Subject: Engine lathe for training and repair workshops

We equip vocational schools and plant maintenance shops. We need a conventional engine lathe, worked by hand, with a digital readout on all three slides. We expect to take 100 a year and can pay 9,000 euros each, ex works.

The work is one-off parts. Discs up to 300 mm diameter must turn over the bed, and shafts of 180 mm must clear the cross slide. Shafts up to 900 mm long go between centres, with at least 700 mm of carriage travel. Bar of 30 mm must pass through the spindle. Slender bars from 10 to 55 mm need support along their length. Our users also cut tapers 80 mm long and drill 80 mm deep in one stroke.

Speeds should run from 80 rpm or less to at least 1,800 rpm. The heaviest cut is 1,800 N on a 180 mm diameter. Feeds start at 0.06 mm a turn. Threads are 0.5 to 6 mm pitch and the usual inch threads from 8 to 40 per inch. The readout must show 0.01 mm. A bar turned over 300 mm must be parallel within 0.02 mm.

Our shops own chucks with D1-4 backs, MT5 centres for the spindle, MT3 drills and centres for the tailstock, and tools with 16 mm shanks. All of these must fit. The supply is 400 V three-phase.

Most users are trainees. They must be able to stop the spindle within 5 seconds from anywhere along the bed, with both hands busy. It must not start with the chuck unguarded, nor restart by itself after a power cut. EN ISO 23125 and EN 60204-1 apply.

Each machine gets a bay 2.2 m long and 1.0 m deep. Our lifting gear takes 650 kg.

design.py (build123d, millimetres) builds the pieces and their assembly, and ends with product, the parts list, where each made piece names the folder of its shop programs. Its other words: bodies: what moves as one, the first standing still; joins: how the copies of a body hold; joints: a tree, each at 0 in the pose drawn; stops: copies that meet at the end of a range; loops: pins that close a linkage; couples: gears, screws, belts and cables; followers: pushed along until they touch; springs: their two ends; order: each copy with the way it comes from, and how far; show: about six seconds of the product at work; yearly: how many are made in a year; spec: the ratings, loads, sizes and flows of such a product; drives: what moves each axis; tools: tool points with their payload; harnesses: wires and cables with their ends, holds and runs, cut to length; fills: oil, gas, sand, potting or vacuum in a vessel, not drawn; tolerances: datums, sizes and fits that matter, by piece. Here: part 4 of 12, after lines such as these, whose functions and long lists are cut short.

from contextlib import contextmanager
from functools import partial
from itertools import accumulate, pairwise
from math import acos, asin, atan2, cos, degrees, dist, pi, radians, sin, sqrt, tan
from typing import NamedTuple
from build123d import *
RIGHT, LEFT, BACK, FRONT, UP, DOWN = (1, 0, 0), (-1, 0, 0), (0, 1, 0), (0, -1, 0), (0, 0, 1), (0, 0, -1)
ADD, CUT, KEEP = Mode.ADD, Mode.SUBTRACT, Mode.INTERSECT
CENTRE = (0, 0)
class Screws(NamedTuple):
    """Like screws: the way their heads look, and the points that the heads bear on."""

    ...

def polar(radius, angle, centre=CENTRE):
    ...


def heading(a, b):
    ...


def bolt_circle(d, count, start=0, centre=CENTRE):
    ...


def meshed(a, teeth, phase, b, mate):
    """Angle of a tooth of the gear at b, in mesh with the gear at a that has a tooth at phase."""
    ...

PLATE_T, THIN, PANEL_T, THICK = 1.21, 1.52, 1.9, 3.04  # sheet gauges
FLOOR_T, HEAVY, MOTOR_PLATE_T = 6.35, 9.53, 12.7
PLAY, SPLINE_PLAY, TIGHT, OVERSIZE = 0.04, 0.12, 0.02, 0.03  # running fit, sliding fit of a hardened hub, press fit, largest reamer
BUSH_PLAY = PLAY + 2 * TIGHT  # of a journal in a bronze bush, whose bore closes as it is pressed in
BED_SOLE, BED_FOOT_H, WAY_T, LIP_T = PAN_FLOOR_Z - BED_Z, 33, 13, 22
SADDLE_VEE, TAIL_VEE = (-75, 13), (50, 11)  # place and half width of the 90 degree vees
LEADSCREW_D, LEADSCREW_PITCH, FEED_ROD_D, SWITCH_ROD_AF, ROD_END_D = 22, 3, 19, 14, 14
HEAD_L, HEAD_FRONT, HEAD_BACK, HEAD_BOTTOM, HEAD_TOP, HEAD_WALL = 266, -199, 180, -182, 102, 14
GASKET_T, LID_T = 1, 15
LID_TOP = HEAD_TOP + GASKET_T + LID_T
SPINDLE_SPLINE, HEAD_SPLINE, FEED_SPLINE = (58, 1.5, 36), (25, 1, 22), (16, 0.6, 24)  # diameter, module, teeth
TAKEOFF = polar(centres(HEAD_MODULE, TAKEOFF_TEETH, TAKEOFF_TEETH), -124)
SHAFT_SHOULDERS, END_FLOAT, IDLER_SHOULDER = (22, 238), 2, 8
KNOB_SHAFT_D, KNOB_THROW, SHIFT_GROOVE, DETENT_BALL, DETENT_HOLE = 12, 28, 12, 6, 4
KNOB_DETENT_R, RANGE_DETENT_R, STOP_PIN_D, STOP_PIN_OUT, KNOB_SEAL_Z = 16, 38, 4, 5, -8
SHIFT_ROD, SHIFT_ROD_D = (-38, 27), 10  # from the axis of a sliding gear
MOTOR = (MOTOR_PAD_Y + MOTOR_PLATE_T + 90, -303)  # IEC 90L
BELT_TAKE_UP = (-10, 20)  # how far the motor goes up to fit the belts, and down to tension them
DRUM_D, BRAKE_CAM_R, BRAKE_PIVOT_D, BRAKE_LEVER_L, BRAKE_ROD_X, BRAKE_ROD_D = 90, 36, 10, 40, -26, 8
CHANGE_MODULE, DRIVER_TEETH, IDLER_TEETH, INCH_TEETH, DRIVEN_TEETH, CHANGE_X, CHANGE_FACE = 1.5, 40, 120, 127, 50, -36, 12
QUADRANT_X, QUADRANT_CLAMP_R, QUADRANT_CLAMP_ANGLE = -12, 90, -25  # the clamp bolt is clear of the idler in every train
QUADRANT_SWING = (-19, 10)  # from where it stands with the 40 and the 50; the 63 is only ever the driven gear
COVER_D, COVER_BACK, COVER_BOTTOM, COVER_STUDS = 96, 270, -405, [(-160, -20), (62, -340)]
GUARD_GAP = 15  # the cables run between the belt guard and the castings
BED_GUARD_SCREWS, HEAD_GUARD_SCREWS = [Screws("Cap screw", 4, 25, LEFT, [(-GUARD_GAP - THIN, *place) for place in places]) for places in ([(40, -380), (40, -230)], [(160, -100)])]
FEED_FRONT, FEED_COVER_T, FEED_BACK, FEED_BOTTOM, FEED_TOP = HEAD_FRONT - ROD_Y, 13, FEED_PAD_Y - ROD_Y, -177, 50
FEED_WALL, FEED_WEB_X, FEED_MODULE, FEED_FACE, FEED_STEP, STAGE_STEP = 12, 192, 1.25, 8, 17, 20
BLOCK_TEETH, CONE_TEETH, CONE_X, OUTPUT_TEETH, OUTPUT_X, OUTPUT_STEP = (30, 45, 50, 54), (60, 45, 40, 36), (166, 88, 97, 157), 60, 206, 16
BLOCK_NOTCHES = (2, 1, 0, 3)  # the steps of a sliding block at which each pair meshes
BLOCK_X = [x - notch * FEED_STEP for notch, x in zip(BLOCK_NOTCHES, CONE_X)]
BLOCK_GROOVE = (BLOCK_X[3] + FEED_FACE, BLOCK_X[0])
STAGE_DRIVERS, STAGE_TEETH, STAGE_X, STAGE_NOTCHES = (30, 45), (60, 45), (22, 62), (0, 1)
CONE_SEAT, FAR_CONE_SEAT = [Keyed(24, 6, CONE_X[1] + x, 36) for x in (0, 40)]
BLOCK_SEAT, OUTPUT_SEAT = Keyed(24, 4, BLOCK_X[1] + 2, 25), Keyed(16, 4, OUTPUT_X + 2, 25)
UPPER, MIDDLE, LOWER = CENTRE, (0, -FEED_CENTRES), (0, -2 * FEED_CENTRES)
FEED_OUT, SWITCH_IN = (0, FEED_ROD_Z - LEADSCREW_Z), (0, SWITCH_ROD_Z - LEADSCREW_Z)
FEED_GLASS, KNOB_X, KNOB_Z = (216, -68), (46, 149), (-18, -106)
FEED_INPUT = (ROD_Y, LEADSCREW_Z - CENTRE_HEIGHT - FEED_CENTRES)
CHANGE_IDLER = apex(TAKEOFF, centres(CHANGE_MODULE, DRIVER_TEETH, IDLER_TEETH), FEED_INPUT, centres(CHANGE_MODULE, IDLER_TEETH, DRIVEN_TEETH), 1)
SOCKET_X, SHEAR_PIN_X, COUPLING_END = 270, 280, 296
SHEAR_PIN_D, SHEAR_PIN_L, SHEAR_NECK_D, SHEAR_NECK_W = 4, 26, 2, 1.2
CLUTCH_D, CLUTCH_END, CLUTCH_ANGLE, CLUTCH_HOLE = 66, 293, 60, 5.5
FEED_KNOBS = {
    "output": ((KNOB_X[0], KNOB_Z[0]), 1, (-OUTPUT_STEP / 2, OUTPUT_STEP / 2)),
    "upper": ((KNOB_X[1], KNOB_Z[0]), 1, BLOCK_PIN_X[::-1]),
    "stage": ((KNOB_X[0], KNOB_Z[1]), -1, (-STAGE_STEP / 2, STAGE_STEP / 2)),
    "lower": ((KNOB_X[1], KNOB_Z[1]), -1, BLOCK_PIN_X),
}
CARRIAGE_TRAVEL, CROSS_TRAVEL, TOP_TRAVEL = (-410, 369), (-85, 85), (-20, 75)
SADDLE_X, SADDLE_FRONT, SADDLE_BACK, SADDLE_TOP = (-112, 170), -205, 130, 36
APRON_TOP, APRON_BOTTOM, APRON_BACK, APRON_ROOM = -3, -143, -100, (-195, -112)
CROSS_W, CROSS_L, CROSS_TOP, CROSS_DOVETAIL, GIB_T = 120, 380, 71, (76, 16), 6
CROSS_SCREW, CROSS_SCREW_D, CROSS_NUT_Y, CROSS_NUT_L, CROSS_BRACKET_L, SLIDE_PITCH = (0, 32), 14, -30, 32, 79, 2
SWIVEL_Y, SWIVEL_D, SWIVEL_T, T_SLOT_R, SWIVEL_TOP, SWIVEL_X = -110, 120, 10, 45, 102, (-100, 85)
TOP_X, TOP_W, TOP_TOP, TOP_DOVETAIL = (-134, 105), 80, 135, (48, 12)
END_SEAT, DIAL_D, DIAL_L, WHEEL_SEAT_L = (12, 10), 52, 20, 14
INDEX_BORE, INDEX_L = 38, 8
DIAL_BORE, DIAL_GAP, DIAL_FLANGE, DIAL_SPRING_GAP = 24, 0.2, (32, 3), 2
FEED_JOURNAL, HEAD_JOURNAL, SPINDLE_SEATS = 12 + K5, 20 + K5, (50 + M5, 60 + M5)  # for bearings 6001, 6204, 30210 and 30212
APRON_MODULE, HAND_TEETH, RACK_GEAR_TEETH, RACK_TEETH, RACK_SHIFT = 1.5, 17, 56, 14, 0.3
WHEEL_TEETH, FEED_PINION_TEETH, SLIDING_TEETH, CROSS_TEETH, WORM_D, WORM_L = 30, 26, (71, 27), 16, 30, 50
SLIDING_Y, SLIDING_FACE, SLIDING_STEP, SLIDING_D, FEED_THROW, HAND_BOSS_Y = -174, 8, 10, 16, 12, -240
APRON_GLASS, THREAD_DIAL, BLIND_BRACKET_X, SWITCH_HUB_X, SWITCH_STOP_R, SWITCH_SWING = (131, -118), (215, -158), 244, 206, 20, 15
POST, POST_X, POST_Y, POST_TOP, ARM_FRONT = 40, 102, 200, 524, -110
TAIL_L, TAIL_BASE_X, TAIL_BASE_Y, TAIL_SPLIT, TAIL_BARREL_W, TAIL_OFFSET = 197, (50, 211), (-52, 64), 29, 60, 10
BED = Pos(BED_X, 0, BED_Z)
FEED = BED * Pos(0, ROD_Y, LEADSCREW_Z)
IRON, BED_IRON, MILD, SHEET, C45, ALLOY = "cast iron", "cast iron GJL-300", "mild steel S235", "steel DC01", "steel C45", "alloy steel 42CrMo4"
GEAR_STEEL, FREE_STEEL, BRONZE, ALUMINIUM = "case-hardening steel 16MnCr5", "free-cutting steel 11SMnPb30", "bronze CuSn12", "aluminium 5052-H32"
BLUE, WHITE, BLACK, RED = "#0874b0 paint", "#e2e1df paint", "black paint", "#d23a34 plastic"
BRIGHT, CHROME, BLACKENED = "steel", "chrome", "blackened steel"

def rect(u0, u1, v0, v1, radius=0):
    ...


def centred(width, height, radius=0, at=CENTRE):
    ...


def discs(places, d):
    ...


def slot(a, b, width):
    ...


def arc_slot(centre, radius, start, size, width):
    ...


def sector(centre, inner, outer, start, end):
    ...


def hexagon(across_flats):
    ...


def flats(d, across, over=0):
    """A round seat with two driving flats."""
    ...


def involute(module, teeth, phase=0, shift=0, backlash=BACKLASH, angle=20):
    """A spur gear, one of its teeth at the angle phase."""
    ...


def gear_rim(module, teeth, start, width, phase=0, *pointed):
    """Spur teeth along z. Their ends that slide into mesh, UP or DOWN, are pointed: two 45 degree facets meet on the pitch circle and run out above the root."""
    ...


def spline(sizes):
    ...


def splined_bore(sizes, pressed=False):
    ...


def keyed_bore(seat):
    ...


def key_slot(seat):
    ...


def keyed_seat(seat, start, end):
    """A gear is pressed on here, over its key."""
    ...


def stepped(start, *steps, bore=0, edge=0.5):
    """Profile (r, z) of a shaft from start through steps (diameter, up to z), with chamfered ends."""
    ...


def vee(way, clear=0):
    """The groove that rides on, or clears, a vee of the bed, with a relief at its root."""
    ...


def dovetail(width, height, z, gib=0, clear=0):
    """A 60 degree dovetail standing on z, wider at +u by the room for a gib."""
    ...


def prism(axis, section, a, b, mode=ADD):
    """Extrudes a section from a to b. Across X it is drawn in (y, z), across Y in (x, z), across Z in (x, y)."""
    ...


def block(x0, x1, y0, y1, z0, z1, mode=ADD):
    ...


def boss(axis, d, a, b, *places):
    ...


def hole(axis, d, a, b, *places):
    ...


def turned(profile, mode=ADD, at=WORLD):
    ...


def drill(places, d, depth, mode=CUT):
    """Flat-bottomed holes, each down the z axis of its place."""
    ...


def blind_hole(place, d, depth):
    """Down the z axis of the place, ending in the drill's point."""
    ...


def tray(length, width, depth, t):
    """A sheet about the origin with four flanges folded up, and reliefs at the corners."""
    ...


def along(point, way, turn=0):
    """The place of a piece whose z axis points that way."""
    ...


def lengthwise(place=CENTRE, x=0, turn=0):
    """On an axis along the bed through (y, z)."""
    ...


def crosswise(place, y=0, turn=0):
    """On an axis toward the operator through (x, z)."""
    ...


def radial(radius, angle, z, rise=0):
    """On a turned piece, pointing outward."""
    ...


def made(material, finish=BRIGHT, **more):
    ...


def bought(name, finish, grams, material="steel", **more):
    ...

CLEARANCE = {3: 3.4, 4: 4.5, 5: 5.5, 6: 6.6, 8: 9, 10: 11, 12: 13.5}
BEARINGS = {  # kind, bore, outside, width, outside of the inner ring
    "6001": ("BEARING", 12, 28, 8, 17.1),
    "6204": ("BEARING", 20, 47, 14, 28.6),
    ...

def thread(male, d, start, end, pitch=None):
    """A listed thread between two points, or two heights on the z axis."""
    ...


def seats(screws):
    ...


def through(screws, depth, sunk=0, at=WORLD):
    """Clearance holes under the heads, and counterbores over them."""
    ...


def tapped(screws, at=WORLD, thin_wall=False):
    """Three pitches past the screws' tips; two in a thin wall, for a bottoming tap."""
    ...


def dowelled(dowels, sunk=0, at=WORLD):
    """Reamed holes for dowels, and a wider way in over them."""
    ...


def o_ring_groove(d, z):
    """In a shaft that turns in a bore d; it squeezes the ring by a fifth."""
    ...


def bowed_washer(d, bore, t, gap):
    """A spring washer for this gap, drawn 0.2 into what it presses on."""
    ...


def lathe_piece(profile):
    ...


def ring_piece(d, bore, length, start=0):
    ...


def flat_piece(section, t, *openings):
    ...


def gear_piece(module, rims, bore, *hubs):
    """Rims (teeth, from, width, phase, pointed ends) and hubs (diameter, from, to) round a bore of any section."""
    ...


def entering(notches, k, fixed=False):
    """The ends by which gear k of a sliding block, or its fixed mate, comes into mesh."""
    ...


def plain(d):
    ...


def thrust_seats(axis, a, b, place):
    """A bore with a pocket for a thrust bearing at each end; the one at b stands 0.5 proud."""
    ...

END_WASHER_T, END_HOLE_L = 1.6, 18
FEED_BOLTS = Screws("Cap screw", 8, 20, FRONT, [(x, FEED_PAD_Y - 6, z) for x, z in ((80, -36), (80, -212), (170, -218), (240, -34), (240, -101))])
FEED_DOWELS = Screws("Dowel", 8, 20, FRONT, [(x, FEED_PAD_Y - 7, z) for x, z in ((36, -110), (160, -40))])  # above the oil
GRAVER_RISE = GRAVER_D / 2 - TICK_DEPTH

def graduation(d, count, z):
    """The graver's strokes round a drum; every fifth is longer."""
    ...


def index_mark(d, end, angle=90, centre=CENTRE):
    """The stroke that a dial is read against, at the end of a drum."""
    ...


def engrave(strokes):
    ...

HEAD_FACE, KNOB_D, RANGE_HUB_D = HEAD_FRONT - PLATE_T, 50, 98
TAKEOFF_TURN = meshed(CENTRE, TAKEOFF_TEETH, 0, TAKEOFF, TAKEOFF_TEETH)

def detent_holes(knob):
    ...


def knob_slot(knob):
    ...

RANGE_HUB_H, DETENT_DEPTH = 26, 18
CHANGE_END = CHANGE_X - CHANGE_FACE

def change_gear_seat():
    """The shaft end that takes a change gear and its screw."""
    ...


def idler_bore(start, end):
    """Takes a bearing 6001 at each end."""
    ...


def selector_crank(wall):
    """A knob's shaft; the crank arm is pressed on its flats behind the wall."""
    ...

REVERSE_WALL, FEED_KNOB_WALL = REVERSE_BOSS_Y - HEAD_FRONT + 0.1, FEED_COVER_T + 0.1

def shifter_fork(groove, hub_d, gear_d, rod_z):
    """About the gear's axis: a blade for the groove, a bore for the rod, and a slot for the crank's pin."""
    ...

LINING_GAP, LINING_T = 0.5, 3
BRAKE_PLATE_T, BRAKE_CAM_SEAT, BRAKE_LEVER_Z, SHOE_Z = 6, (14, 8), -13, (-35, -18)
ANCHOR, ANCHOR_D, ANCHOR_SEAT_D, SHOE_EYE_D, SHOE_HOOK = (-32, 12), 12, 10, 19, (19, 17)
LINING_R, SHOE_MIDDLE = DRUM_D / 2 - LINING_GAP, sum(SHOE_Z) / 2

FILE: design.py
@bought("lined brake shoe 90 x 17", "aluminium", 48, "aluminium")
def make_brake_shoe():  # about its middle plane
    half, rim, toe = (SHOE_Z[1] - SHOE_Z[0]) / 2, LINING_R - LINING_T, BRAKE_CAM_SEAT[1] / 2
    with BuildPart() as part:
        prism("Z", sector(CENTRE, 20, rim, 15, 160), -1.5, 1.5)
        block(-rim, rim, 0, SHOE_HOOK[1] - 3.5, -half, half, CUT)
        prism("Z", sector(CENTRE, rim - 4, rim, 15, 160), -half, half)
        prism("Z", sector(CENTRE, rim, LINING_R, 25, 140), -half, half)
        block(BRAKE_CAM_R - 8, BRAKE_CAM_R + 6.5, toe, toe + 8, -half, half)
        boss("Z", SHOE_EYE_D, -half, half, ANCHOR)
        hole("Z", ANCHOR_D + PLAY, -half, half, ANCHOR)
        hole("Z", 3, -half, half, (SHOE_HOOK[0], SHOE_HOOK[1] + 0.5))
    return part.part


@bought("tension spring 7 x 1, 30 free, 3 N/mm", BLACKENED, 3, "spring steel", flexible=True)
def make_shoe_spring():  # along z, hooked in the webs of both shoes
    eye = SHOE_HOOK[1] - 3
    with BuildPart() as part:
        boss("Z", 7, 1.5 - eye, eye - 1.5)
        hole("Z", 5, -eye, eye)
        for turn in (0, 180):
            hook = Rot(turn, 0, 0) * along((0, 0, eye), RIGHT, -40)
            revolve(hook * (Plane.XZ * discs([(3, 0)], 1)), Axis(hook), 200)
    return part.part


@made(C45, "zinc steel", threads=[thread(False, BRAKE_ROD_D, (BRAKE_LEVER_L, 0, 0), (BRAKE_LEVER_L, 0, FLOOR_T))])
def make_brake_lever():
    arm = [(-13, -14, 12), (BRAKE_LEVER_L + 9, -8, 7), (BRAKE_LEVER_L + 9, 8, 7), (-13, 14, 12)]
    return flat_piece(arm, FLOOR_T, brake_lever_eye(), discs([(BRAKE_LEVER_L, 0)], BRAKE_ROD_D))


def brake_lever_eye():
    return flats(BRAKE_CAM_SEAT[0] - PLAY - 2 * TIGHT, BRAKE_CAM_SEAT[1])


IDLER_SEAT = (40, 37)
IDLER_TURN = meshed(TAKEOFF, DRIVER_TEETH, TAKEOFF_TURN, CHANGE_IDLER, IDLER_TEETH)
DRIVEN_PHASE = meshed(CHANGE_IDLER, IDLER_TEETH, IDLER_TURN, FEED_INPUT, DRIVEN_TEETH) + 90


def change_gear(teeth, phase=0):
    """Turned over, it runs with the 127 for inch threads."""
    return gear_piece(CHANGE_MODULE, [(teeth, CHANGE_X, CHANGE_FACE, phase)], flats(*END_SEAT), (22, CHANGE_END, CHANGE_X))


@made(C45, BLACKENED)
def make_change_gear_40():
    return change_gear(DRIVER_TEETH, 0)


@made(C45, BLACKENED)
def make_change_gear_50():
    return change_gear(DRIVEN_TEETH, DRIVEN_PHASE)


@made(C45, BLACKENED)
def make_change_gear_38():
    return change_gear(38)


@made(C45, BLACKENED)
def make_change_gear_42():
    return change_gear(42)


@made(C45, BLACKENED)
def make_change_gear_45():
    return change_gear(45)


@made(C45, BLACKENED)
def make_change_gear_52():
    return change_gear(52)


@made(C45, BLACKENED)
def make_change_gear_55():
    return change_gear(55)


@made(C45, BLACKENED)
def make_change_gear_63():
    return change_gear(63)


@made(IRON, BLACKENED)
def make_change_gear_120():
    with BuildPart() as part:
        prism("Z", involute(CHANGE_MODULE, IDLER_TEETH), CHANGE_X, CHANGE_X + CHANGE_FACE)
        prism("Z", flats(*IDLER_SEAT, TIGHT), CHANGE_END, CHANGE_X)
        idler_bore(CHANGE_END, CHANGE_X + CHANGE_FACE)
    return part.part


@made(IRON, BLACKENED)
def make_change_gear_127():
    return gear_piece(CHANGE_MODULE, [(INCH_TEETH, CHANGE_END, CHANGE_FACE - 1, 0)], flats(*IDLER_SEAT), (56, CHANGE_END, CHANGE_X))


@made(C45, threads=[thread(True, 8, QUADRANT_X - HEAVY, QUADRANT_X + 10)])
def make_idler_stud():
    with BuildPart() as part:
        turned(stepped(CHANGE_END + 0.3, (12, CHANGE_X + CHANGE_FACE), (17, QUADRANT_X - HEAVY), (8, QUADRANT_X + 10)))
        hole("Z", 6, CHANGE_END, CHANGE_END + END_HOLE_L)
    return part.part


@made(MILD, BLACKENED)
def make_quadrant():
    arm, reach, slot_start = heading(FEED_INPUT, CHANGE_IDLER), dist(FEED_INPUT, CHANGE_IDLER), QUADRANT_CLAMP_ANGLE - QUADRANT_SWING[1]
    with BuildPart() as part:
        boss("Z", 64, 0, HEAVY)
        prism("Z", slot(CENTRE, polar(reach + 18, arm), 36), 0, HEAVY)
        prism("Z", sector(CENTRE, 25, QUADRANT_CLAMP_R + 17, slot_start - 10, arm), 0, HEAVY)
        hole("Z", 40.2, 0, HEAVY)
        prism("Z", slot(polar(reach - 18, arm), polar(reach + 16, arm), 8.4), 0, HEAVY, CUT)
        prism("Z", arc_slot(CENTRE, QUADRANT_CLAMP_R, slot_start, QUADRANT_SWING[1] - QUADRANT_SWING[0], CLEARANCE[10]), 0, HEAVY, CUT)
    return part.part


COVER_X = -1 - COVER_D
COVER_MIDDLE = ((HEAD_FRONT + COVER_BACK) / 2, (COVER_BOTTOM + LID_TOP) / 2)
AT_COVER = lengthwise(COVER_MIDDLE, COVER_X)
CHART_SCREWS = Screws("Button screw", 5, 10, FRONT, [(-20, HEAD_FACE, z) for z in (83, -33)])
COVER_SCREWS = Screws("Button screw", 8, 16, LEFT, [(COVER_X, *place) for place in COVER_STUDS])


@made(SHEET, WHITE)
def make_end_cover():
    from_head = AT_COVER.inverse()
    with BuildPart() as part:
        tray(COVER_BACK - HEAD_FRONT, LID_TOP - COVER_BOTTOM, COVER_D, THIN)
        drill([from_head * along((COVER_X, 0, 0), LEFT)], 50, THIN)  # for bar stock
        with Locations(from_head * Pos(BRAKE_ROD_X / 2, 153, COVER_BOTTOM)):
            Box(44, 22, 10, mode=CUT)  # for the brake rod
        through(COVER_SCREWS, THIN, at=from_head)
        through(CHART_SCREWS, 4, at=from_head)
    return part.part


@made(SHEET, WHITE)
def make_belt_guard():  # shuts the end cover's open side behind the bed
    back, bottom = COVER_BACK - 2, COVER_BOTTOM + 2
    hub = slot(*[(MOTOR[0], MOTOR[1] - down) for down in BELT_TAKE_UP], 56)
    screws = discs([head[1:] for head in BED_GUARD_SCREWS.heads + HEAD_GUARD_SCREWS.heads], CLEARANCE[BED_GUARD_SCREWS.d])
    return flat_piece([(30, bottom, 4), (back, bottom, 4), (back, -70, 4), (70, -70, 4), (70, -200, 4), (30, -200, 4)], THIN, hub, screws, discs(COVER_STUDS[1:], 18))


@bought("spacer sleeve 12 x 4.3 x 15", "zinc steel", 11)
def make_guard_spacer():
    return ring_piece(12, 4.3, GUARD_GAP)


@made(ALUMINIUM, "#d3dadd paint")
def make_chart_plate():
    return flat_piece(rect(COVER_X + 4, -3, COVER_BOTTOM + 4, HEAD_TOP - 4, 2), PLATE_T, discs([(x, z) for x, _, z in CHART_SCREWS.heads], CLEARANCE[5]))


@made(FREE_STEEL, "zinc steel", threads=[thread(True, 10, 0, 11)])
def make_cover_stud():
    with BuildPart() as part:
        prism("Z", hexagon(14), COVER_X + THIN, 0)
        boss("Z", 10, 0, 11)
        hole("Z", COVER_SCREWS.d, COVER_X, COVER_X + 20)
    return part.part


# ======== Feed box

FEED_JOINT = FEED_FRONT + FEED_COVER_T
FEED_RIM, FEED_OUTLINE = FEED_JOINT + GASKET_T, rect(0, HEAD_L, FEED_BOTTOM, FEED_TOP, 3)
FEED_COVER_SCREWS = Screws("Cap screw", 5, 16, FRONT, [(x, FEED_FRONT + 6, z) for x in (6.5, FEED_WEB_X + 6, HEAD_L - 6.5) for z in (FEED_BOTTOM + 14, FEED_TOP - 10)])
FEED_PLATE_SCREWS = Screws("Button screw", 3, 6, FRONT, [(x, FEED_FRONT - PLATE_T, z) for x in (8, HEAD_L - 8) for z in (FEED_BOTTOM + 29, FEED_TOP - 25)])
LOWER_ROD, FEED_PLUGS = (SHIFT_ROD[0], LOWER[1] - SHIFT_ROD[1]), [(26, 28), (-16, -156)]
FEED_BEARING_X, LOWER_ROD_L, OUTPUT_FLOOR = (FEED_WALL - 8, FEED_WEB_X), FEED_WEB_X + 5, -116
BORE_CLIP_D, BORE_CLIP_T, BORE_CLIP_W, BORE_GROOVE_W = 29.4, 1.2, 2.9, 1.3  # DIN 472 for a bore of 28
FEED_CLIP_X, FEED_INPUT_BEARING_X = -14.5, -13  # a circlip behind the seal keeps the input shaft's bearing in
FEED_CAP_D, FEED_CAP_T, FEED_CAP_HOLES = 50, 4, bolt_circle(39, 3)
FEED_CAP_SCREWS = Screws("Button screw", 4, 10, LEFT, [(-FEED_CAP_T, y + u, z + v) for y, z in (UPPER, LOWER) for u, v in FEED_CAP_HOLES])
DOG_SEAT, DOG_X, COUPLING_D, OUTPUT_BUSH_D, OUTPUT_BUSH_X = (20, 16), 246, 22, 28, (HEAD_L - FEED_WALL - 1.5, HEAD_L + 2)

# The switch rod turns an eccentric between two microswitches, one for each way of the spindle
SWITCH_CAM_D, SWITCH_CAM_L, SWITCH_CAM_THROW, SWITCH_DETENT_R, SWITCH_GROMMET = 36, 22, 6, 18.5, (219, -30)
SWITCH_PLATE_X = HEAD_L - FEED_WALL - THICK
SWITCH_PIN_X = SWITCH_PLATE_X - SWITCH_CAM_L + 6
SWITCH_PLATE_SCREWS = Screws("Cap screw", 4, 16, RIGHT, [(HEAD_L, -44, SWITCH_IN[1] + z) for z in (0, -19)])
MICRO_SWITCH, MICRO_T, MICRO_STROKE = "sealed microswitch with leads, changeover, 24 V 5 A", 10, 2
MICRO_SCREWS = Screws("Cap screw", 3, 12, LEFT, [(-MICRO_T, 0, z) for z in (-16, 4)])
MICRO_PLACES = [Pos(SWITCH_PLATE_X, side * (SWITCH_CAM_D / 2 + 11), SWITCH_IN[1] - SWITCH_CAM_THROW) for side in (-1, 1)]


def feed_openings():
    """Two rooms share one oil bath; the third stays dry for the spindle switches."""
    top, web, right, floor = FEED_TOP - 8, FEED_WEB_X + FEED_WALL, HEAD_L - FEED_WALL, FEED_BOTTOM + 7
    dry = [(web, floor, 7), (right, floor, 7), (right, OUTPUT_FLOOR - 7, 7), (web, OUTPUT_FLOOR - 7, 12)]
    return rect(FEED_WALL + END_FLOAT, FEED_WEB_X, FEED_BOTTOM + FEED_WALL, top, 7), rect(web, right, OUTPUT_FLOOR, top, 7), dry


def feed_rooms():
    with BuildPart() as part:
        for section in feed_openings():
            prism("Y", section, FEED_JOINT - 10, FEED_BACK - 7)
        fillet(part.edges().group_by(Axis.Y)[-1], 3)
        block(FEED_WEB_X - 7, FEED_WEB_X + FEED_WALL + 11, FEED_JOINT - 10, FEED_RIM + 14, OUTPUT_FLOOR, OUTPUT_FLOOR + 20)  # the oil's way through the web
    return part.part


@made("cork", "cork")
def make_feed_gasket():
    return flat_piece(FEED_OUTLINE, GASKET_T, *feed_openings(), discs([(x, z) for x, _, z in FEED_COVER_SCREWS.heads], CLEARANCE[5]))


@made(IRON, WHITE)
def make_feed_box():
    web, right = FEED_WEB_X + FEED_WALL, HEAD_L - FEED_WALL
    with BuildPart() as part:
        prism("Y", FEED_OUTLINE, FEED_RIM, FEED_BACK)
        add(feed_rooms(), mode=CUT)
        boss("X", 48, QUADRANT_X, 0, MIDDLE)
        boss("X", 40, -22, QUADRANT_X, MIDDLE)
        for shaft in (UPPER, MIDDLE, LOWER):  # the far bearings stop at the ends of these bores
            blind_hole(along((-22, *shaft), LEFT), 28, 22 + FEED_WEB_X + 8)
        hole("X", BORE_CLIP_D, FEED_CLIP_X, FEED_CLIP_X + BORE_GROOVE_W, MIDDLE)
        hole("X", OUTPUT_BUSH_D, right, HEAD_L, UPPER, FEED_OUT)
        hole("X", 12, right, HEAD_L, SWITCH_IN)
        hole("X", SHIFT_ROD_D, 0, web, SHIFT_ROD)
        hole("X", SHIFT_ROD_D, 0, LOWER_ROD_L + 1, LOWER_ROD)
        hole("X", 16, 0, FEED_WALL + 6, *FEED_PLUGS)
        hole("Z", 10, FEED_BOTTOM, FEED_BOTTOM + 8, SWITCH_GROMMET)
        through(SWITCH_PLATE_SCREWS, FEED_WALL)
        through(FEED_BOLTS, 6, 1, at=FEED.inverse() * BED)
        dowelled(FEED_DOWELS, at=FEED.inverse() * BED)
        tapped(FEED_COVER_SCREWS)
        tapped(FEED_CAP_SCREWS)
    return part.part


@bought("circlip DIN 472 28", BLACKENED, 1.8, "spring steel", flexible=True)
def make_bore_circlip():
    outer, gap = BORE_CLIP_D / 2, 20
    eyes = [polar(outer - BORE_CLIP_W, side * gap) for side in (-1, 1)]
    with BuildPart() as part:
        prism("Z", sector(CENTRE, outer - BORE_CLIP_W, outer, gap, 360 - gap), 0, BORE_CLIP_T)
        boss("Z", 4, 0, BORE_CLIP_T, *eyes)
        hole("Z", 2, 0, BORE_CLIP_T, *eyes)
    return part.part


@made(IRON)
def make_feed_cap():  # set in sealant; its spigot keeps the bearing's outer ring in
    spigot = FEED_BEARING_X[0] - 0.2
    with BuildPart() as part:
        turned(stepped(-FEED_CAP_T, (FEED_CAP_D, 0), (BEARINGS["6001"][2] - PLAY, spigot)))
        hole("Z", 23, 1, spigot)
        hole("Z", CLEARANCE[4], -FEED_CAP_T, 0, *FEED_CAP_HOLES)
    return part.part


@made(IRON, WHITE)
def make_feed_cover():
    with BuildPart() as part:
        prism("Y", FEED_OUTLINE, FEED_FRONT, FEED_JOINT)
        hole("Y", KNOB_SHAFT_D, FEED_FRONT, FEED_JOINT, *[knob[0] for knob in FEED_KNOBS.values()])
        hole("Y", 20, FEED_FRONT, FEED_JOINT, FEED_GLASS)
        for knob in FEED_KNOBS.values():
            prism("Y", knob_slot(knob), FEED_FRONT, FEED_FRONT + STOP_PIN_OUT, CUT)
            hole("Y", DETENT_HOLE, FEED_FRONT, FEED_FRONT + 2, *detent_holes(knob))
        through(FEED_COVER_SCREWS, FEED_COVER_T, 6)
        tapped(FEED_PLATE_SCREWS)
    return part.part


@made(ALUMINIUM, "#d3dadd paint")
def make_feed_plate():  # comes off over the knobs, to reach the cover's screws
    knobs = discs([knob[0] for knob in FEED_KNOBS.values()], KNOB_D + 1)
    screws = discs([(x, z) for x, _, z in FEED_PLATE_SCREWS.heads], CLEARANCE[FEED_PLATE_SCREWS.d])
    return flat_piece(rect(1, HEAD_L - 1, FEED_BOTTOM + 1, FEED_TOP - 1, 2), PLATE_T, knobs, screws, discs([FEED_GLASS], 26))


@made(FREE_STEEL)
def make_feed_crank():
    return selector_crank(FEED_KNOB_WALL)


CONE_START = min(CONE_X) - 2
CONE_RIMS = [(teeth, CONE_X[k], FEED_FACE, 180 / teeth, *entering(BLOCK_NOTCHES, k, fixed=True)) for k, teeth in enumerate(CONE_TEETH)]
BLOCK_RIMS = [(teeth, BLOCK_X[k], FEED_FACE, 0, *entering(BLOCK_NOTCHES, k)) for k, teeth in enumerate(BLOCK_TEETH)]


@made(C45)
def make_feed_input_shaft():
    with BuildPart() as part:
        boss("Z", FEED_JOURNAL, CHANGE_X + CHANGE_FACE, FEED_WEB_X + 8)
        prism("Z", spline(FEED_SPLINE), FEED_INPUT_BEARING_X + BEARINGS["6001"][3], CONE_START - 0.1)
        boss("Z", 13 - PLAY, CONE_START - 0.1, FEED_WEB_X)
        change_gear_seat()
    return part.part


def feed_shaft(*steps):
    turned(stepped(FEED_BEARING_X[0], *steps))
    prism("Z", spline(FEED_SPLINE), FEED_WALL, FEED_WEB_X)


@made(C45)
def make_lower_feed_shaft():
    with BuildPart() as part:
        feed_shaft((FEED_JOURNAL, FEED_WEB_X + 8))
    return part.part


@made(C45)
def make_upper_feed_shaft():
    with BuildPart() as part:
        feed_shaft((FEED_JOURNAL, OUTPUT_X), (END_SEAT[1] - 1, OUTPUT_X + 1))
        prism("Z", flats(*END_SEAT, -SPLINE_PLAY), OUTPUT_X, DOG_X - 1)
    return part.part


def stage_gear(k, start, end):
    teeth = STAGE_DRIVERS[k]
    return gear_piece(FEED_MODULE, [(teeth, STAGE_X[k], FEED_FACE, 180 / teeth, *entering(STAGE_NOTCHES, k, fixed=True))], splined_bore(FEED_SPLINE, pressed=True), (22, start, end))


@made(C45)
def make_stage_gear_30():
    return stage_gear(0, STAGE_X[0], KNOB_X[0])


@made(C45)
def make_stage_gear_45():
    return stage_gear(1, KNOB_X[0], STAGE_X[1])


@made(C45)
def make_stage_block():
    rims = [(teeth, STAGE_X[0] + k * (FEED_FACE + SHIFT_GROOVE), FEED_FACE, 0, *entering(STAGE_NOTCHES, k)) for k, teeth in enumerate(STAGE_TEETH)]
    return gear_piece(FEED_MODULE, rims, splined_bore(FEED_SPLINE), (30, rims[0][1], rims[1][1]))


@made("ductile iron GJS-600")
def make_cone_sleeve():  # runs free on the input shaft
    with BuildPart() as part:
        gear_rim(FEED_MODULE, *CONE_RIMS[0])
        keyed_seat(CONE_SEAT, CONE_START, CONE_X[0])
        key_slot(FAR_CONE_SEAT)
        boss("Z", 17, CONE_X[0], FEED_WEB_X - 0.1)
        hole("Z", 13, CONE_START, FEED_WEB_X)
    return part.part


def cone_gear(k):
    return gear_piece(FEED_MODULE, [CONE_RIMS[k]], keyed_bore(CONE_SEAT), (35, CONE_X[k], min(x for x in CONE_X if x > CONE_X[k])))


@made(C45)
def make_cone_gear_45():
    return cone_gear(1)


@made(C45)
def make_cone_gear_40():
    return cone_gear(2)


@made(C45)
def make_cone_gear_36():
    return cone_gear(3)


@made(C45)
def make_block_sleeve():
    end = BLOCK_X[0] + FEED_FACE
    with BuildPart() as part:
        for k in (0, 3):
            gear_rim(FEED_MODULE, *BLOCK_RIMS[k])
        keyed_seat(BLOCK_SEAT, BLOCK_X[1], BLOCK_X[3])
        boss("Z", BLOCK_SEAT.d, *BLOCK_GROOVE)
        prism("Z", splined_bore(FEED_SPLINE), BLOCK_X[1], end, CUT)
    return part.part


@made(C45)
def make_block_double_gear():
    return gear_piece(FEED_MODULE, BLOCK_RIMS[1:3], keyed_bore(BLOCK_SEAT), (33, BLOCK_X[1], BLOCK_X[3]))


@made(BRONZE, "bronze")
def make_block_fork():
    return shifter_fork(BLOCK_GROOVE[1] - BLOCK_GROOVE[0], BLOCK_SEAT.d, FEED_MODULE * (BLOCK_TEETH[3] + 2), SHIFT_ROD[1])


@made(BRONZE, "bronze")
def make_stage_fork():
    return shifter_fork(SHIFT_GROOVE, 30, FEED_MODULE * (STAGE_TEETH[0] + 2), SHIFT_ROD[1])


@made(C45)
def make_lower_rod():  # guides the lower forks of feed box and headstock
    return lathe_piece(stepped(0, (SHIFT_ROD_D + TIGHT, HEAD_WALL), (SHIFT_ROD_D - PLAY, LOWER_ROD_L)))


OUTPUT_FORK_X = OUTPUT_X + FEED_FACE + 0.1


@made(C45)
def make_output_gear():  # drives the feed rod, or slides over the leadscrew's dog
    clutch, end = OUTPUT_FORK_X + HEAVY + 0.1, DOG_X + 6 - OUTPUT_STEP
    with BuildPart() as part:
        add(gear_piece(FEED_MODULE, [(OUTPUT_TEETH, OUTPUT_X, FEED_FACE, 0, DOWN)], flats(*END_SEAT), (20, OUTPUT_X, clutch), (32, clutch, end)))
        prism("Z", flats(DOG_SEAT[0] + 0.2, DOG_SEAT[1] + 0.2), end - 6.2, end, CUT)
    return part.part


@made(C45)
def make_feed_rod_gear():
    return gear_piece(FEED_MODULE, [(OUTPUT_TEETH, OUTPUT_X, FEED_FACE, 180 / OUTPUT_TEETH, UP)], keyed_bore(OUTPUT_SEAT), (30, OUTPUT_X, OUTPUT_BUSH_X[0] - 0.2))


@made(BRONZE, "bronze")
def make_output_bush():
    return lathe_piece(stepped(OUTPUT_BUSH_X[0], (OUTPUT_BUSH_D + 2 * TIGHT, HEAD_L), (34, OUTPUT_BUSH_X[1]), bore=COUPLING_D))

def coupling(d, end):
    """Runs in a bush of the box's wall; its socket takes a rod."""
    turned(stepped(OUTPUT_BUSH_X[0] - 0.2, (COUPLING_D - BUSH_PLAY, OUTPUT_BUSH_X[1] + 0.2), (d, end)))
    o_ring_groove(COUPLING_D, sum(OUTPUT_BUSH_X) / 2)
    hole("Z", ROD_END_D, SOCKET_X, end)


@made(C45, BLACKENED)
def make_leadscrew_coupling():
    with BuildPart() as part:
        coupling(SHEAR_PIN_L, COUPLING_END)
        hole("Y", SHEAR_PIN_D, -14, 14, (0, SHEAR_PIN_X))
        prism("Z", flats(*DOG_SEAT), DOG_X, OUTPUT_BUSH_X[0])
    return part.part


CLUTCH_BALLS = [radial((ROD_END_D - PLAY) / 2, CLUTCH_ANGLE + side * 90, SHEAR_PIN_X) for side in (-1, 1)]


@made(C45)
def make_feed_rod_coupling():
    with BuildPart() as part:
        coupling(CLUTCH_D, CLUTCH_END)
        keyed_seat(OUTPUT_SEAT, OUTPUT_X, OUTPUT_BUSH_X[0])
        drill([ball * Pos(0, 0, DETENT_DEPTH) for ball in CLUTCH_BALLS], DETENT_BALL + 0.2, DETENT_DEPTH + 2)
        drill([ball * Pos(0, 0, DETENT_DEPTH + 9) for ball in CLUTCH_BALLS], 8, 15)  # the set screws adjust the torque
    return part.part


SHIFT_BLOCK_X = KNOB_X[0] - OUTPUT_STEP / 2


@made(C45)
def make_shift_rod():
    return lathe_piece(stepped(-OUTPUT_STEP, (SHIFT_ROD_D - PLAY, OUTPUT_FORK_X), (8 + 2 * TIGHT, OUTPUT_FORK_X + HEAVY)))


@made(C45)
def make_shift_block():
    with BuildPart() as part:
        block(-13, 13, -11, 11, -28, 11)
        block(-SHIFT_GROOVE / 2, SHIFT_GROOVE / 2, -11, 11, -28, -10, CUT)
        hole("X", SHIFT_ROD_D, -13, 13)
        hole("Y", 6, -11, 0)
    return part.part


@made(BRONZE, "bronze")
def make_output_fork():
    reach = dist(UPPER, SHIFT_ROD)
    return flat_piece([(0, -17, 2), (reach + 9, -9, 7), (reach + 9, 9, 7), (0, 17, 2)], HEAVY, plain(20.4), discs([(reach, 0)], 8))


@made(C45, "zinc steel")
def make_switch_plate():  # about the switch rod
    screws = [(place.position.Y, z - SWITCH_CAM_THROW) for place in MICRO_PLACES for _, _, z in MICRO_SCREWS.heads]
    fixing = [(y, z - SWITCH_IN[1]) for _, y, z in SWITCH_PLATE_SCREWS.heads]
    detents = [polar(SWITCH_DETENT_R, 270 + k * SWITCH_SWING) for k in (-1, 0, 1)]
    return flat_piece(rect(-51, 37, -25.5, 6.5, 2), THICK, slot(CENTRE, (0, 10), 13), discs(screws, MICRO_SCREWS.d), discs(fixing, SWITCH_PLATE_SCREWS.d), discs(detents, DETENT_HOLE))


@made(FREE_STEEL, BLACKENED)
def make_switch_cam():
    with BuildPart() as part:
        turned(stepped(-SWITCH_CAM_L, (SWITCH_CAM_D, -0.1)))
        hole("Z", 12, -SWITCH_CAM_L, 0, (0, SWITCH_CAM_THROW))
        hole("Z", DETENT_BALL + 0.2, -DETENT_DEPTH, 0, (0, SWITCH_CAM_THROW - SWITCH_DETENT_R))
        hole("X", 4, -SWITCH_CAM_D, SWITCH_CAM_D, (SWITCH_CAM_THROW, SWITCH_PIN_X - SWITCH_PLATE_X))
    return part.part


@bought(MICRO_SWITCH, "black plastic", 9, "PA6")
def make_microswitch():
    with BuildPart() as part:
        prism("X", rect(-8, 8, -20, 8, 2), -MICRO_T, 0)
        hole("Y", 3.1, -8, 8, (-MICRO_T / 2, 0))
        through(MICRO_SCREWS, MICRO_T)
    return part.part


@bought(MICRO_SWITCH, RED, 0.1, "PA6")
def make_microswitch_pin():
    return lathe_piece([(0, -10), (1.5, -10), (1.5, 0, 1), (0, 0)])


# ======== Saddle and slides

APRON_SCREWS = Screws("Cap screw", 8, 45, UP, [(x, y, SADDLE_TOP - 9) for x in (SADDLE_X[0] + 10, SADDLE_X[1] - 10) for y in (-190, -122)])
REAR_KEEPER_SCREWS = Screws("Cap screw", 6, 20, DOWN, [(x, 106, -WAY_T - 0.05 - HEAVY) for x in (-90, 29, 148)])
FRONT_KEEPER_SCREWS = Screws("Cap screw", 5, 16, DOWN, [(x, -100.5, -WAY_T - 0.05 - FLOOR_T) for x in (0, 148)])
SADDLE_LOCK = Screws("Cap screw", 8, 45, UP, [(-84, -100, SADDLE_TOP - 14)])
APRON_DOWELS = Screws("Dowel", 8, 60, UP, [(x, y, SADDLE_TOP) for x, y in ((SADDLE_X[0] + 10, -156), (SADDLE_X[1] - 12, -140))])
WIPER_T, WIPER_Y = 4, (SADDLE_VEE[0], 82)
WIPER_SCREWS = [Screws("Button screw", 4, 10, way, [(x, y + dy, 16) for y in WIPER_Y for dy in (-9, 9)]) for way, x in ((LEFT, SADDLE_X[0] - WIPER_T), (RIGHT, SADDLE_X[1] + WIPER_T))]
CROSS_BRACKET_SCREWS = Screws("Cap screw", 6, 16, FRONT, [(x, SADDLE_FRONT - 7, 14) for x in (-32, 32)])
CROSS_WIPER_SCREWS = Screws("Button screw", 4, 10, FRONT, [(x, -CROSS_L / 2 - WIPER_T, CROSS_TOP - 6.5) for x in (-53, 0, 53)])
CROSS_NUT_SCREWS = Screws("Cap screw", 6, 20, UP, [(0, CROSS_NUT_Y + y, CROSS_TOP - 7) for y in (-8, 8)])
FOLLOW_SCREWS = Screws("Cap screw", 8, 20, UP, [(-101, y, SADDLE_TOP + 10) for y in (78, 112)])
POST_SCREWS = Screws("Cap screw", 8, 20, BACK, [(POST_X + POST / 2 + x, SADDLE_BACK + HEAVY, 14) for x in (-33, 33)])
HANGER_SCREWS = Screws("Button screw", 5, 10, BACK, [(x, SADDLE_BACK + THICK, 10) for x in (-20, 20)])
HEAD_PITCH, CROSS_HEAD_AT = 50, (CROSS_W / 2 + 21, 0, SADDLE_TOP)
CROSS_HEAD_SCREWS = Screws("Cap screw", 4, 25, UP, [(CROSS_HEAD_AT[0] + 8, y, SADDLE_TOP + 17) for y in (-HEAD_PITCH / 2, HEAD_PITCH / 2)])
CROSS_SCALE_Y, CROSS_SCALE_Z = (-165, 185), 53  # with its cover it stays under the slide's top
CROSS_SCALE_SCREWS = Screws("Cap screw", 5, 30, RIGHT, [(CROSS_W / 2 + 20, y, CROSS_SCALE_Z) for y in (CROSS_SCALE_Y[0] + 10, CROSS_SCALE_Y[1] - 10)])
CROSS_COVER_SCREWS = Screws("Button screw", 4, 10, UP, [(CROSS_W / 2 + 10, y, CROSS_SCALE_Z + 16 + PLATE_T) for y in (CROSS_SCALE_Y[0] + 22, CROSS_SCALE_Y[1] - 22)])
SADDLE_OILERS = [along((x, y, SADDLE_TOP), UP) for x, y in ((-85, SADDLE_VEE[0]), (140, SADDLE_VEE[0]), (140, 80))] + [crosswise((75, 11), SADDLE_FRONT)]
APRON_FILLER = (135, -172)
OILER_SINK = 1.5
CROSS_OILERS = [along((x, 60, CROSS_TOP - OILER_SINK), UP) for x in (-34, 0, 34)]  # both ways and the screw; sunk, as the work passes over them
CROSS_PINION_Y = SLIDING_Y - SLIDING_STEP


def gib_seat(way):
    """Where the gib screws' tips bear."""
    return way[0] / 2 - way[1] / 2 * tan(radians(30)) + GIB_T - 2


def jam_screws(screws):
    """One behind each gib screw, in the same hole, locks it. Nuts would stand in the way of follow rest and tailstock."""
    return screws._replace(heads=[tuple((seat * Pos(0, 0, screws.length)).position) for seat in seats(screws)])


CROSS_GIB_SCREWS = Screws("Set screw", 6, 10, LEFT, [(-gib_seat(CROSS_DOVETAIL) - 10, y, SADDLE_TOP + CROSS_DOVETAIL[1] / 2) for y in (-150, -50, 50, 150)])
TOP_GIB_SCREWS = Screws("Set screw", 8, 8, BACK, [(x, gib_seat(TOP_DOVETAIL) + 8, SWIVEL_TOP + 7) for x in (-100, -15, 70)])
CROSS_JAM_SCREWS, TOP_JAM_SCREWS = jam_screws(CROSS_GIB_SCREWS), jam_screws(TOP_GIB_SCREWS)


def flipped(points):
    return [(-u, v) for u, v in points]


def gib_section(way, z):
    inner, outer = dovetail(*way, z)[1:3], dovetail(*way, z, GIB_T - 0.1)[1:3]
    return [inner[0], *outer, inner[1]]


TAIL_NOTCH_X, SADDLE_LIPS = 108, ((-107, -94), (94, SADDLE_BACK))  # the tailstock's base goes in between the saddle's right wings
SADDLE_NOTCHES = [rect(SADDLE_X[0] - 20, -64, -54, 63, 10), rect(TAIL_NOTCH_X, SADDLE_X[1] + 20, TAIL_BASE_Y[0] - 2, TAIL_BASE_Y[1] + 2, 10)]


@made(IRON, BLUE)
def make_saddle():
    left, right = SADDLE_X
    lip, channel_floor = -WAY_T - 0.05, 18
    nut_run = (CROSS_NUT_Y + CROSS_TRAVEL[0] - CROSS_NUT_L / 2, CROSS_NUT_Y + CROSS_TRAVEL[1] + CROSS_NUT_L / 2)
    (outer, inner), (rear, _) = SADDLE_LIPS
    section = [(SADDLE_FRONT, APRON_TOP), (outer, APRON_TOP), (outer, lip), (inner, lip), (inner, 2), (64, 2), (64, 0), (rear, 0), (rear, lip), (SADDLE_BACK, lip),
               (SADDLE_BACK, SADDLE_TOP), (SADDLE_FRONT, SADDLE_TOP)]
    with BuildPart() as part:
        prism("X", section, left, right)
        chamfer(part.edges().group_by(Axis.Z)[-1].filter_by(Axis.Y), 4)
        prism("Y", dovetail(*CROSS_DOVETAIL, SADDLE_TOP), SADDLE_FRONT, SADDLE_BACK)
        for groove in (vee(SADDLE_VEE), vee(TAIL_VEE, 2)):
            prism("X", groove, left, right, CUT)
        for notch in SADDLE_NOTCHES:
            prism("Z", notch, lip, SADDLE_TOP, CUT)
        prism("Z", rect(-16, 16, *nut_run, 4), channel_floor, CROSS_TOP, CUT)
        hole("Y", CROSS_SCREW_D + 2, SADDLE_FRONT, nut_run[0], CROSS_SCREW)
        hole("Y", 29, SADDLE_FRONT, CROSS_PINION_Y + 2, CROSS_SCREW)
        prism("Z", rect(-34, 82, APRON_ROOM[0], SLIDING_Y + 13, 5), APRON_TOP, 26, CUT)  # room for the sliding gear
        prism("Z", rect(-80, -10, SLIDING_Y + 8, SLIDING_Y + 23, 5), APRON_TOP, 10, CUT)  # room for the rack gear
        for screws in (REAR_KEEPER_SCREWS, FRONT_KEEPER_SCREWS, *WIPER_SCREWS, CROSS_BRACKET_SCREWS, FOLLOW_SCREWS, POST_SCREWS, HANGER_SCREWS, CROSS_HEAD_SCREWS):
            tapped(screws)
        through(APRON_SCREWS, 32, 9)
        through(SADDLE_LOCK, 38, 14)
        dowelled(APRON_DOWELS)
        drill(SADDLE_OILERS, 6, SADDLE_TOP)
        hole("Z", 16, APRON_TOP, SADDLE_TOP, APRON_FILLER)
    return part.part


def keeper(screws, y0, y1, t):
    places = [head[:2] for head in screws.heads]
    return flat_piece(rect(places[0][0] - 18, places[-1][0] + 18, y0, y1, 2), t, discs(places, CLEARANCE[screws.d]))


@made(MILD, BLACKENED)
def make_rear_keeper():
    return keeper(REAR_KEEPER_SCREWS, 78, 118, HEAVY)


@made(MILD, BLACKENED)
def make_front_keeper():
    return keeper(FRONT_KEEPER_SCREWS, -107, -88, FLOOR_T)


@made(C45, BLACKENED)
def make_saddle_lock():  # a strap clamp: its heel rests on the saddle's lip, and the screw draws its toe up under the front way
    x, heel, toe, relief, sole = SADDLE_LOCK.heads[0][0], SADDLE_LIPS[0][0], -88, -WAY_T - 1, -WAY_T - 10
    section = [(heel, sole), (toe, sole), (toe, -WAY_T), (toe - 4, -WAY_T), (toe - 4, relief), (heel + 2, relief), (heel + 2, -WAY_T - 0.05), (heel, -WAY_T - 0.05)]
    with BuildPart() as part:
        prism("X", section, x - 18, x + 18)
        tapped(SADDLE_LOCK)
    return part.part


def wiper(*openings):
    return flat_piece([(-15, 0), (15, 0), (15, 23, 3), (-15, 23, 3)], WIPER_T, discs([(-9, 16), (9, 16)], CLEARANCE[4]), *openings)


@made("rubber PU", "black rubber")
def make_vee_wiper():
    return wiper(vee((0, SADDLE_VEE[1])))


@made("rubber PU", "black rubber")
def make_flat_wiper():
    return wiper()


@made("rubber PU", "black rubber")
def make_cross_wiper():  # cut out for the index ring, which it passes over
    screws = discs([(x, z) for x, _, z in CROSS_WIPER_SCREWS.heads], CLEARANCE[CROSS_WIPER_SCREWS.d])
    return flat_piece(rect(-CROSS_W / 2, CROSS_W / 2, SADDLE_TOP, CROSS_TOP, 2), WIPER_T, screws, dovetail(*CROSS_DOVETAIL, SADDLE_TOP), discs([CROSS_SCREW], DIAL_D + 2))


T_SLOT_SIDE, T_BOLT_HEAD, T_BOLT_L = [(4.5, 0), (4.5, -6), (8, -6), (8, -12)], (22, 14), 25
T_SLOT = [(T_SLOT_R + r, CROSS_TOP + z) for r, z in T_SLOT_SIDE + flipped(T_SLOT_SIDE)[::-1]]
SWIVEL_INDEX = [[(0, SWIVEL_Y - SWIVEL_D / 2 - y, CROSS_TOP + GRAVER_RISE) for y in (0, 8)]]


@made(IRON, "#4a4a4c steel")
def make_cross_slide():
    pivot = (0, SWIVEL_Y)
    with BuildPart() as part:
        prism("Z", centred(CROSS_W, CROSS_L, 2), SADDLE_TOP, CROSS_TOP)
        prism("Y", flipped(dovetail(*CROSS_DOVETAIL, SADDLE_TOP, GIB_T, 1)), -CROSS_L / 2, CROSS_L / 2, CUT)
        hole("Z", 30, CROSS_TOP - 8, CROSS_TOP, pivot)
        turned(T_SLOT, CUT, Pos(*pivot))
        hole("Z", T_BOLT_HEAD[0] + 0.5, SADDLE_TOP, CROSS_TOP - 11, polar(T_SLOT_R, 270, pivot))  # the bolts' way in
        through(CROSS_NUT_SCREWS, 12, 7)
        drill(CROSS_OILERS, 6, 19 - OILER_SINK)
        drill([oiler * Pos(0, 0, OILER_SINK) for oiler in CROSS_OILERS], 9, OILER_SINK)
        tapped(CROSS_SCALE_SCREWS)
        tapped(CROSS_WIPER_SCREWS)
        engrave(SWIVEL_INDEX)
        drill([seat * Pos(0, 0, 15) for seat in seats(CROSS_GIB_SCREWS)], CROSS_GIB_SCREWS.d, 26)
    return part.part


@made(ALLOY, BLACKENED, threads=[thread(True, 8, 4, T_BOLT_L)])
def make_swivel_bolt():  # its head can't turn in the T-slot
    with BuildPart() as part:
        turned(stepped(-1, (8, T_BOLT_L)))
        prism("Z", flats(*T_BOLT_HEAD), -5.5, 0)
    return part.part


@made(C45)
def make_cross_gib():
    with BuildPart() as part:
        prism("Y", flipped(gib_section(CROSS_DOVETAIL, SADDLE_TOP)), -CROSS_L / 2, CROSS_L / 2)
        drill(seats(CROSS_GIB_SCREWS), CROSS_GIB_SCREWS.d + 0.2, CROSS_GIB_SCREWS.length)
    return part.part


CROSS_NUT_ENDS = [(0, CROSS_NUT_Y + side * CROSS_NUT_L / 2, CROSS_SCREW[1]) for side in (-1, 1)]


@made(BRONZE, "bronze", threads=[thread(False, CROSS_SCREW_D, *CROSS_NUT_ENDS, SLIDE_PITCH)])
def make_cross_nut():
    front, back = (end[1] for end in CROSS_NUT_ENDS)
    with BuildPart() as part:
        block(-11, 11, front, back, 20, SADDLE_TOP + CROSS_DOVETAIL[1] + 1)
        hole("Y", CROSS_SCREW_D, front, back, CROSS_SCREW)
        tapped(CROSS_NUT_SCREWS, thin_wall=True)
    return part.part


def wheel_end(face):
    """The end of a screw or shaft beyond its bracket's face: seats for dial and handwheel, and a tapped hole."""
    seat = face + DIAL_L
    end = seat + WHEEL_SEAT_L - 0.5
    boss("Z", END_SEAT[0], face, seat)
    prism("Z", flats(*END_SEAT, -PLAY), seat, end)
    hole("Z", 6, end - END_HOLE_L, end)


CROSS_FACE = CROSS_BRACKET_L - SADDLE_FRONT + 0.5
CROSS_TIP = -CROSS_NUT_Y - CROSS_TRAVEL[1] - CROSS_NUT_L / 2 + 1


@made(C45, threads=[thread(True, CROSS_SCREW_D, CROSS_TIP, 140, SLIDE_PITCH)])
def make_cross_screw():  # Tr14x2 left hand
    collar = -SADDLE_FRONT
    with BuildPart() as part:
        turned(stepped(CROSS_TIP, (CROSS_SCREW_D, collar - 4), (20, collar), (12, CROSS_FACE + 1)))
        gear_rim(APRON_MODULE, CROSS_TEETH, -CROSS_PINION_Y, SLIDING_FACE + 1, 0, DOWN)
        wheel_end(CROSS_FACE)
    return part.part


@made(IRON, BLUE)
def make_cross_bracket():
    front = SADDLE_FRONT - CROSS_BRACKET_L
    with BuildPart() as part:
        prism("Y", [(-48, 0), (48, 0), (44, SADDLE_TOP - 1, 24), (-44, SADDLE_TOP - 1, 24)], SADDLE_FRONT - 14, SADDLE_FRONT)
        boss("Y", INDEX_BORE - 2 * PLAY, front, SADDLE_FRONT, CROSS_SCREW)
        thrust_seats("Y", SADDLE_FRONT, front, CROSS_SCREW)
        through(CROSS_BRACKET_SCREWS, 7, 7)
    return part.part


DIAL_TICKS, SWIVEL_TICKS = graduation(DIAL_D - 2, 40, DIAL_GAP), graduation(SWIVEL_D, 60, CROSS_TOP)
RING_INDEX = index_mark(DIAL_D - 2, 0)
INDEX_SCREW = Screws("Set screw", 4, 6, FRONT, [(0, PLAY - INDEX_BORE / 2 - 6, -INDEX_L / 2)])


@made(FREE_STEEL, CHROME)
def make_index_ring():
    with BuildPart() as part:
        turned(stepped(-INDEX_L, (DIAL_D - 2, 0), bore=INDEX_BORE))
        hole("Y", INDEX_SCREW.d, -DIAL_D, 0, (0, -INDEX_L / 2))
        engrave(RING_INDEX)
    return part.part


@made(FREE_STEEL)
def make_dial_sleeve():  # clamped on the shaft by the handwheel
    return lathe_piece(stepped(0, DIAL_FLANGE, (DIAL_BORE - PLAY, DIAL_L), bore=END_SEAT[0] + OVERSIZE))


@bought("curved spring washer 36 x 25 x 0.4", BLACKENED, 2, "spring steel", flexible=True)
def make_dial_spring():  # presses the dial on the sleeve's flange, so that it can be set to zero
    return bowed_washer(36, 25, 0.4, DIAL_SPRING_GAP)


@made(FREE_STEEL, CHROME)
def make_dial():
    with BuildPart() as part:
        turned(stepped(DIAL_GAP, (DIAL_D - 2, 13), (DIAL_D, DIAL_L - DIAL_GAP), bore=DIAL_BORE))
        hole("Z", DIAL_FLANGE[0] + 1, 0, DIAL_FLANGE[1])
        hole("Z", 37, DIAL_L - DIAL_SPRING_GAP, DIAL_L)
        engrave(DIAL_TICKS)
    return part.part


def handwheel(d, rim_w, rim_z, depth, spokes=0):
    """Hub, dished web and rim."""
    rim, outer, round_off = d / 2 - rim_w, d / 2, 3.5
    with BuildPart() as part:
        turned([(0, 0), (24, 0), (24, rim_z - 4), (rim, rim_z + 2), (rim, rim_z + 9), (19, rim_z + 3), (12, rim_z + 3), (12, WHEEL_SEAT_L), (0, WHEEL_SEAT_L)])
        prism("Z", flats(*END_SEAT), 0, WHEEL_SEAT_L, CUT)
        for k in range(spokes):
            prism("Z", arc_slot(CENTRE, rim - 12, 360 * k / spokes - 30, 60, 18), 0, rim_z + 10, CUT)
        turned([(rim, rim_z), (outer, rim_z, 2 * round_off), (outer, rim_z + depth, round_off), (rim, rim_z + depth, round_off)])
        hole("Z", 8, rim_z + depth - 12, rim_z + depth, (outer - 8, 0))
    return part.part


def rim_thread(d, rim_w, rim_z, depth):
    return [thread(False, 8, (d / 2 - 8, 0, rim_z + depth), (d / 2 - 8, 0, rim_z + depth - 12))]


APRON_WHEEL, TAIL_WHEEL, CROSS_WHEEL_D, CROSS_WHEEL_L, TOP_WHEEL_D = (138, 16, 14, 20), (118, 16, 16, 25), 86, 24, 54
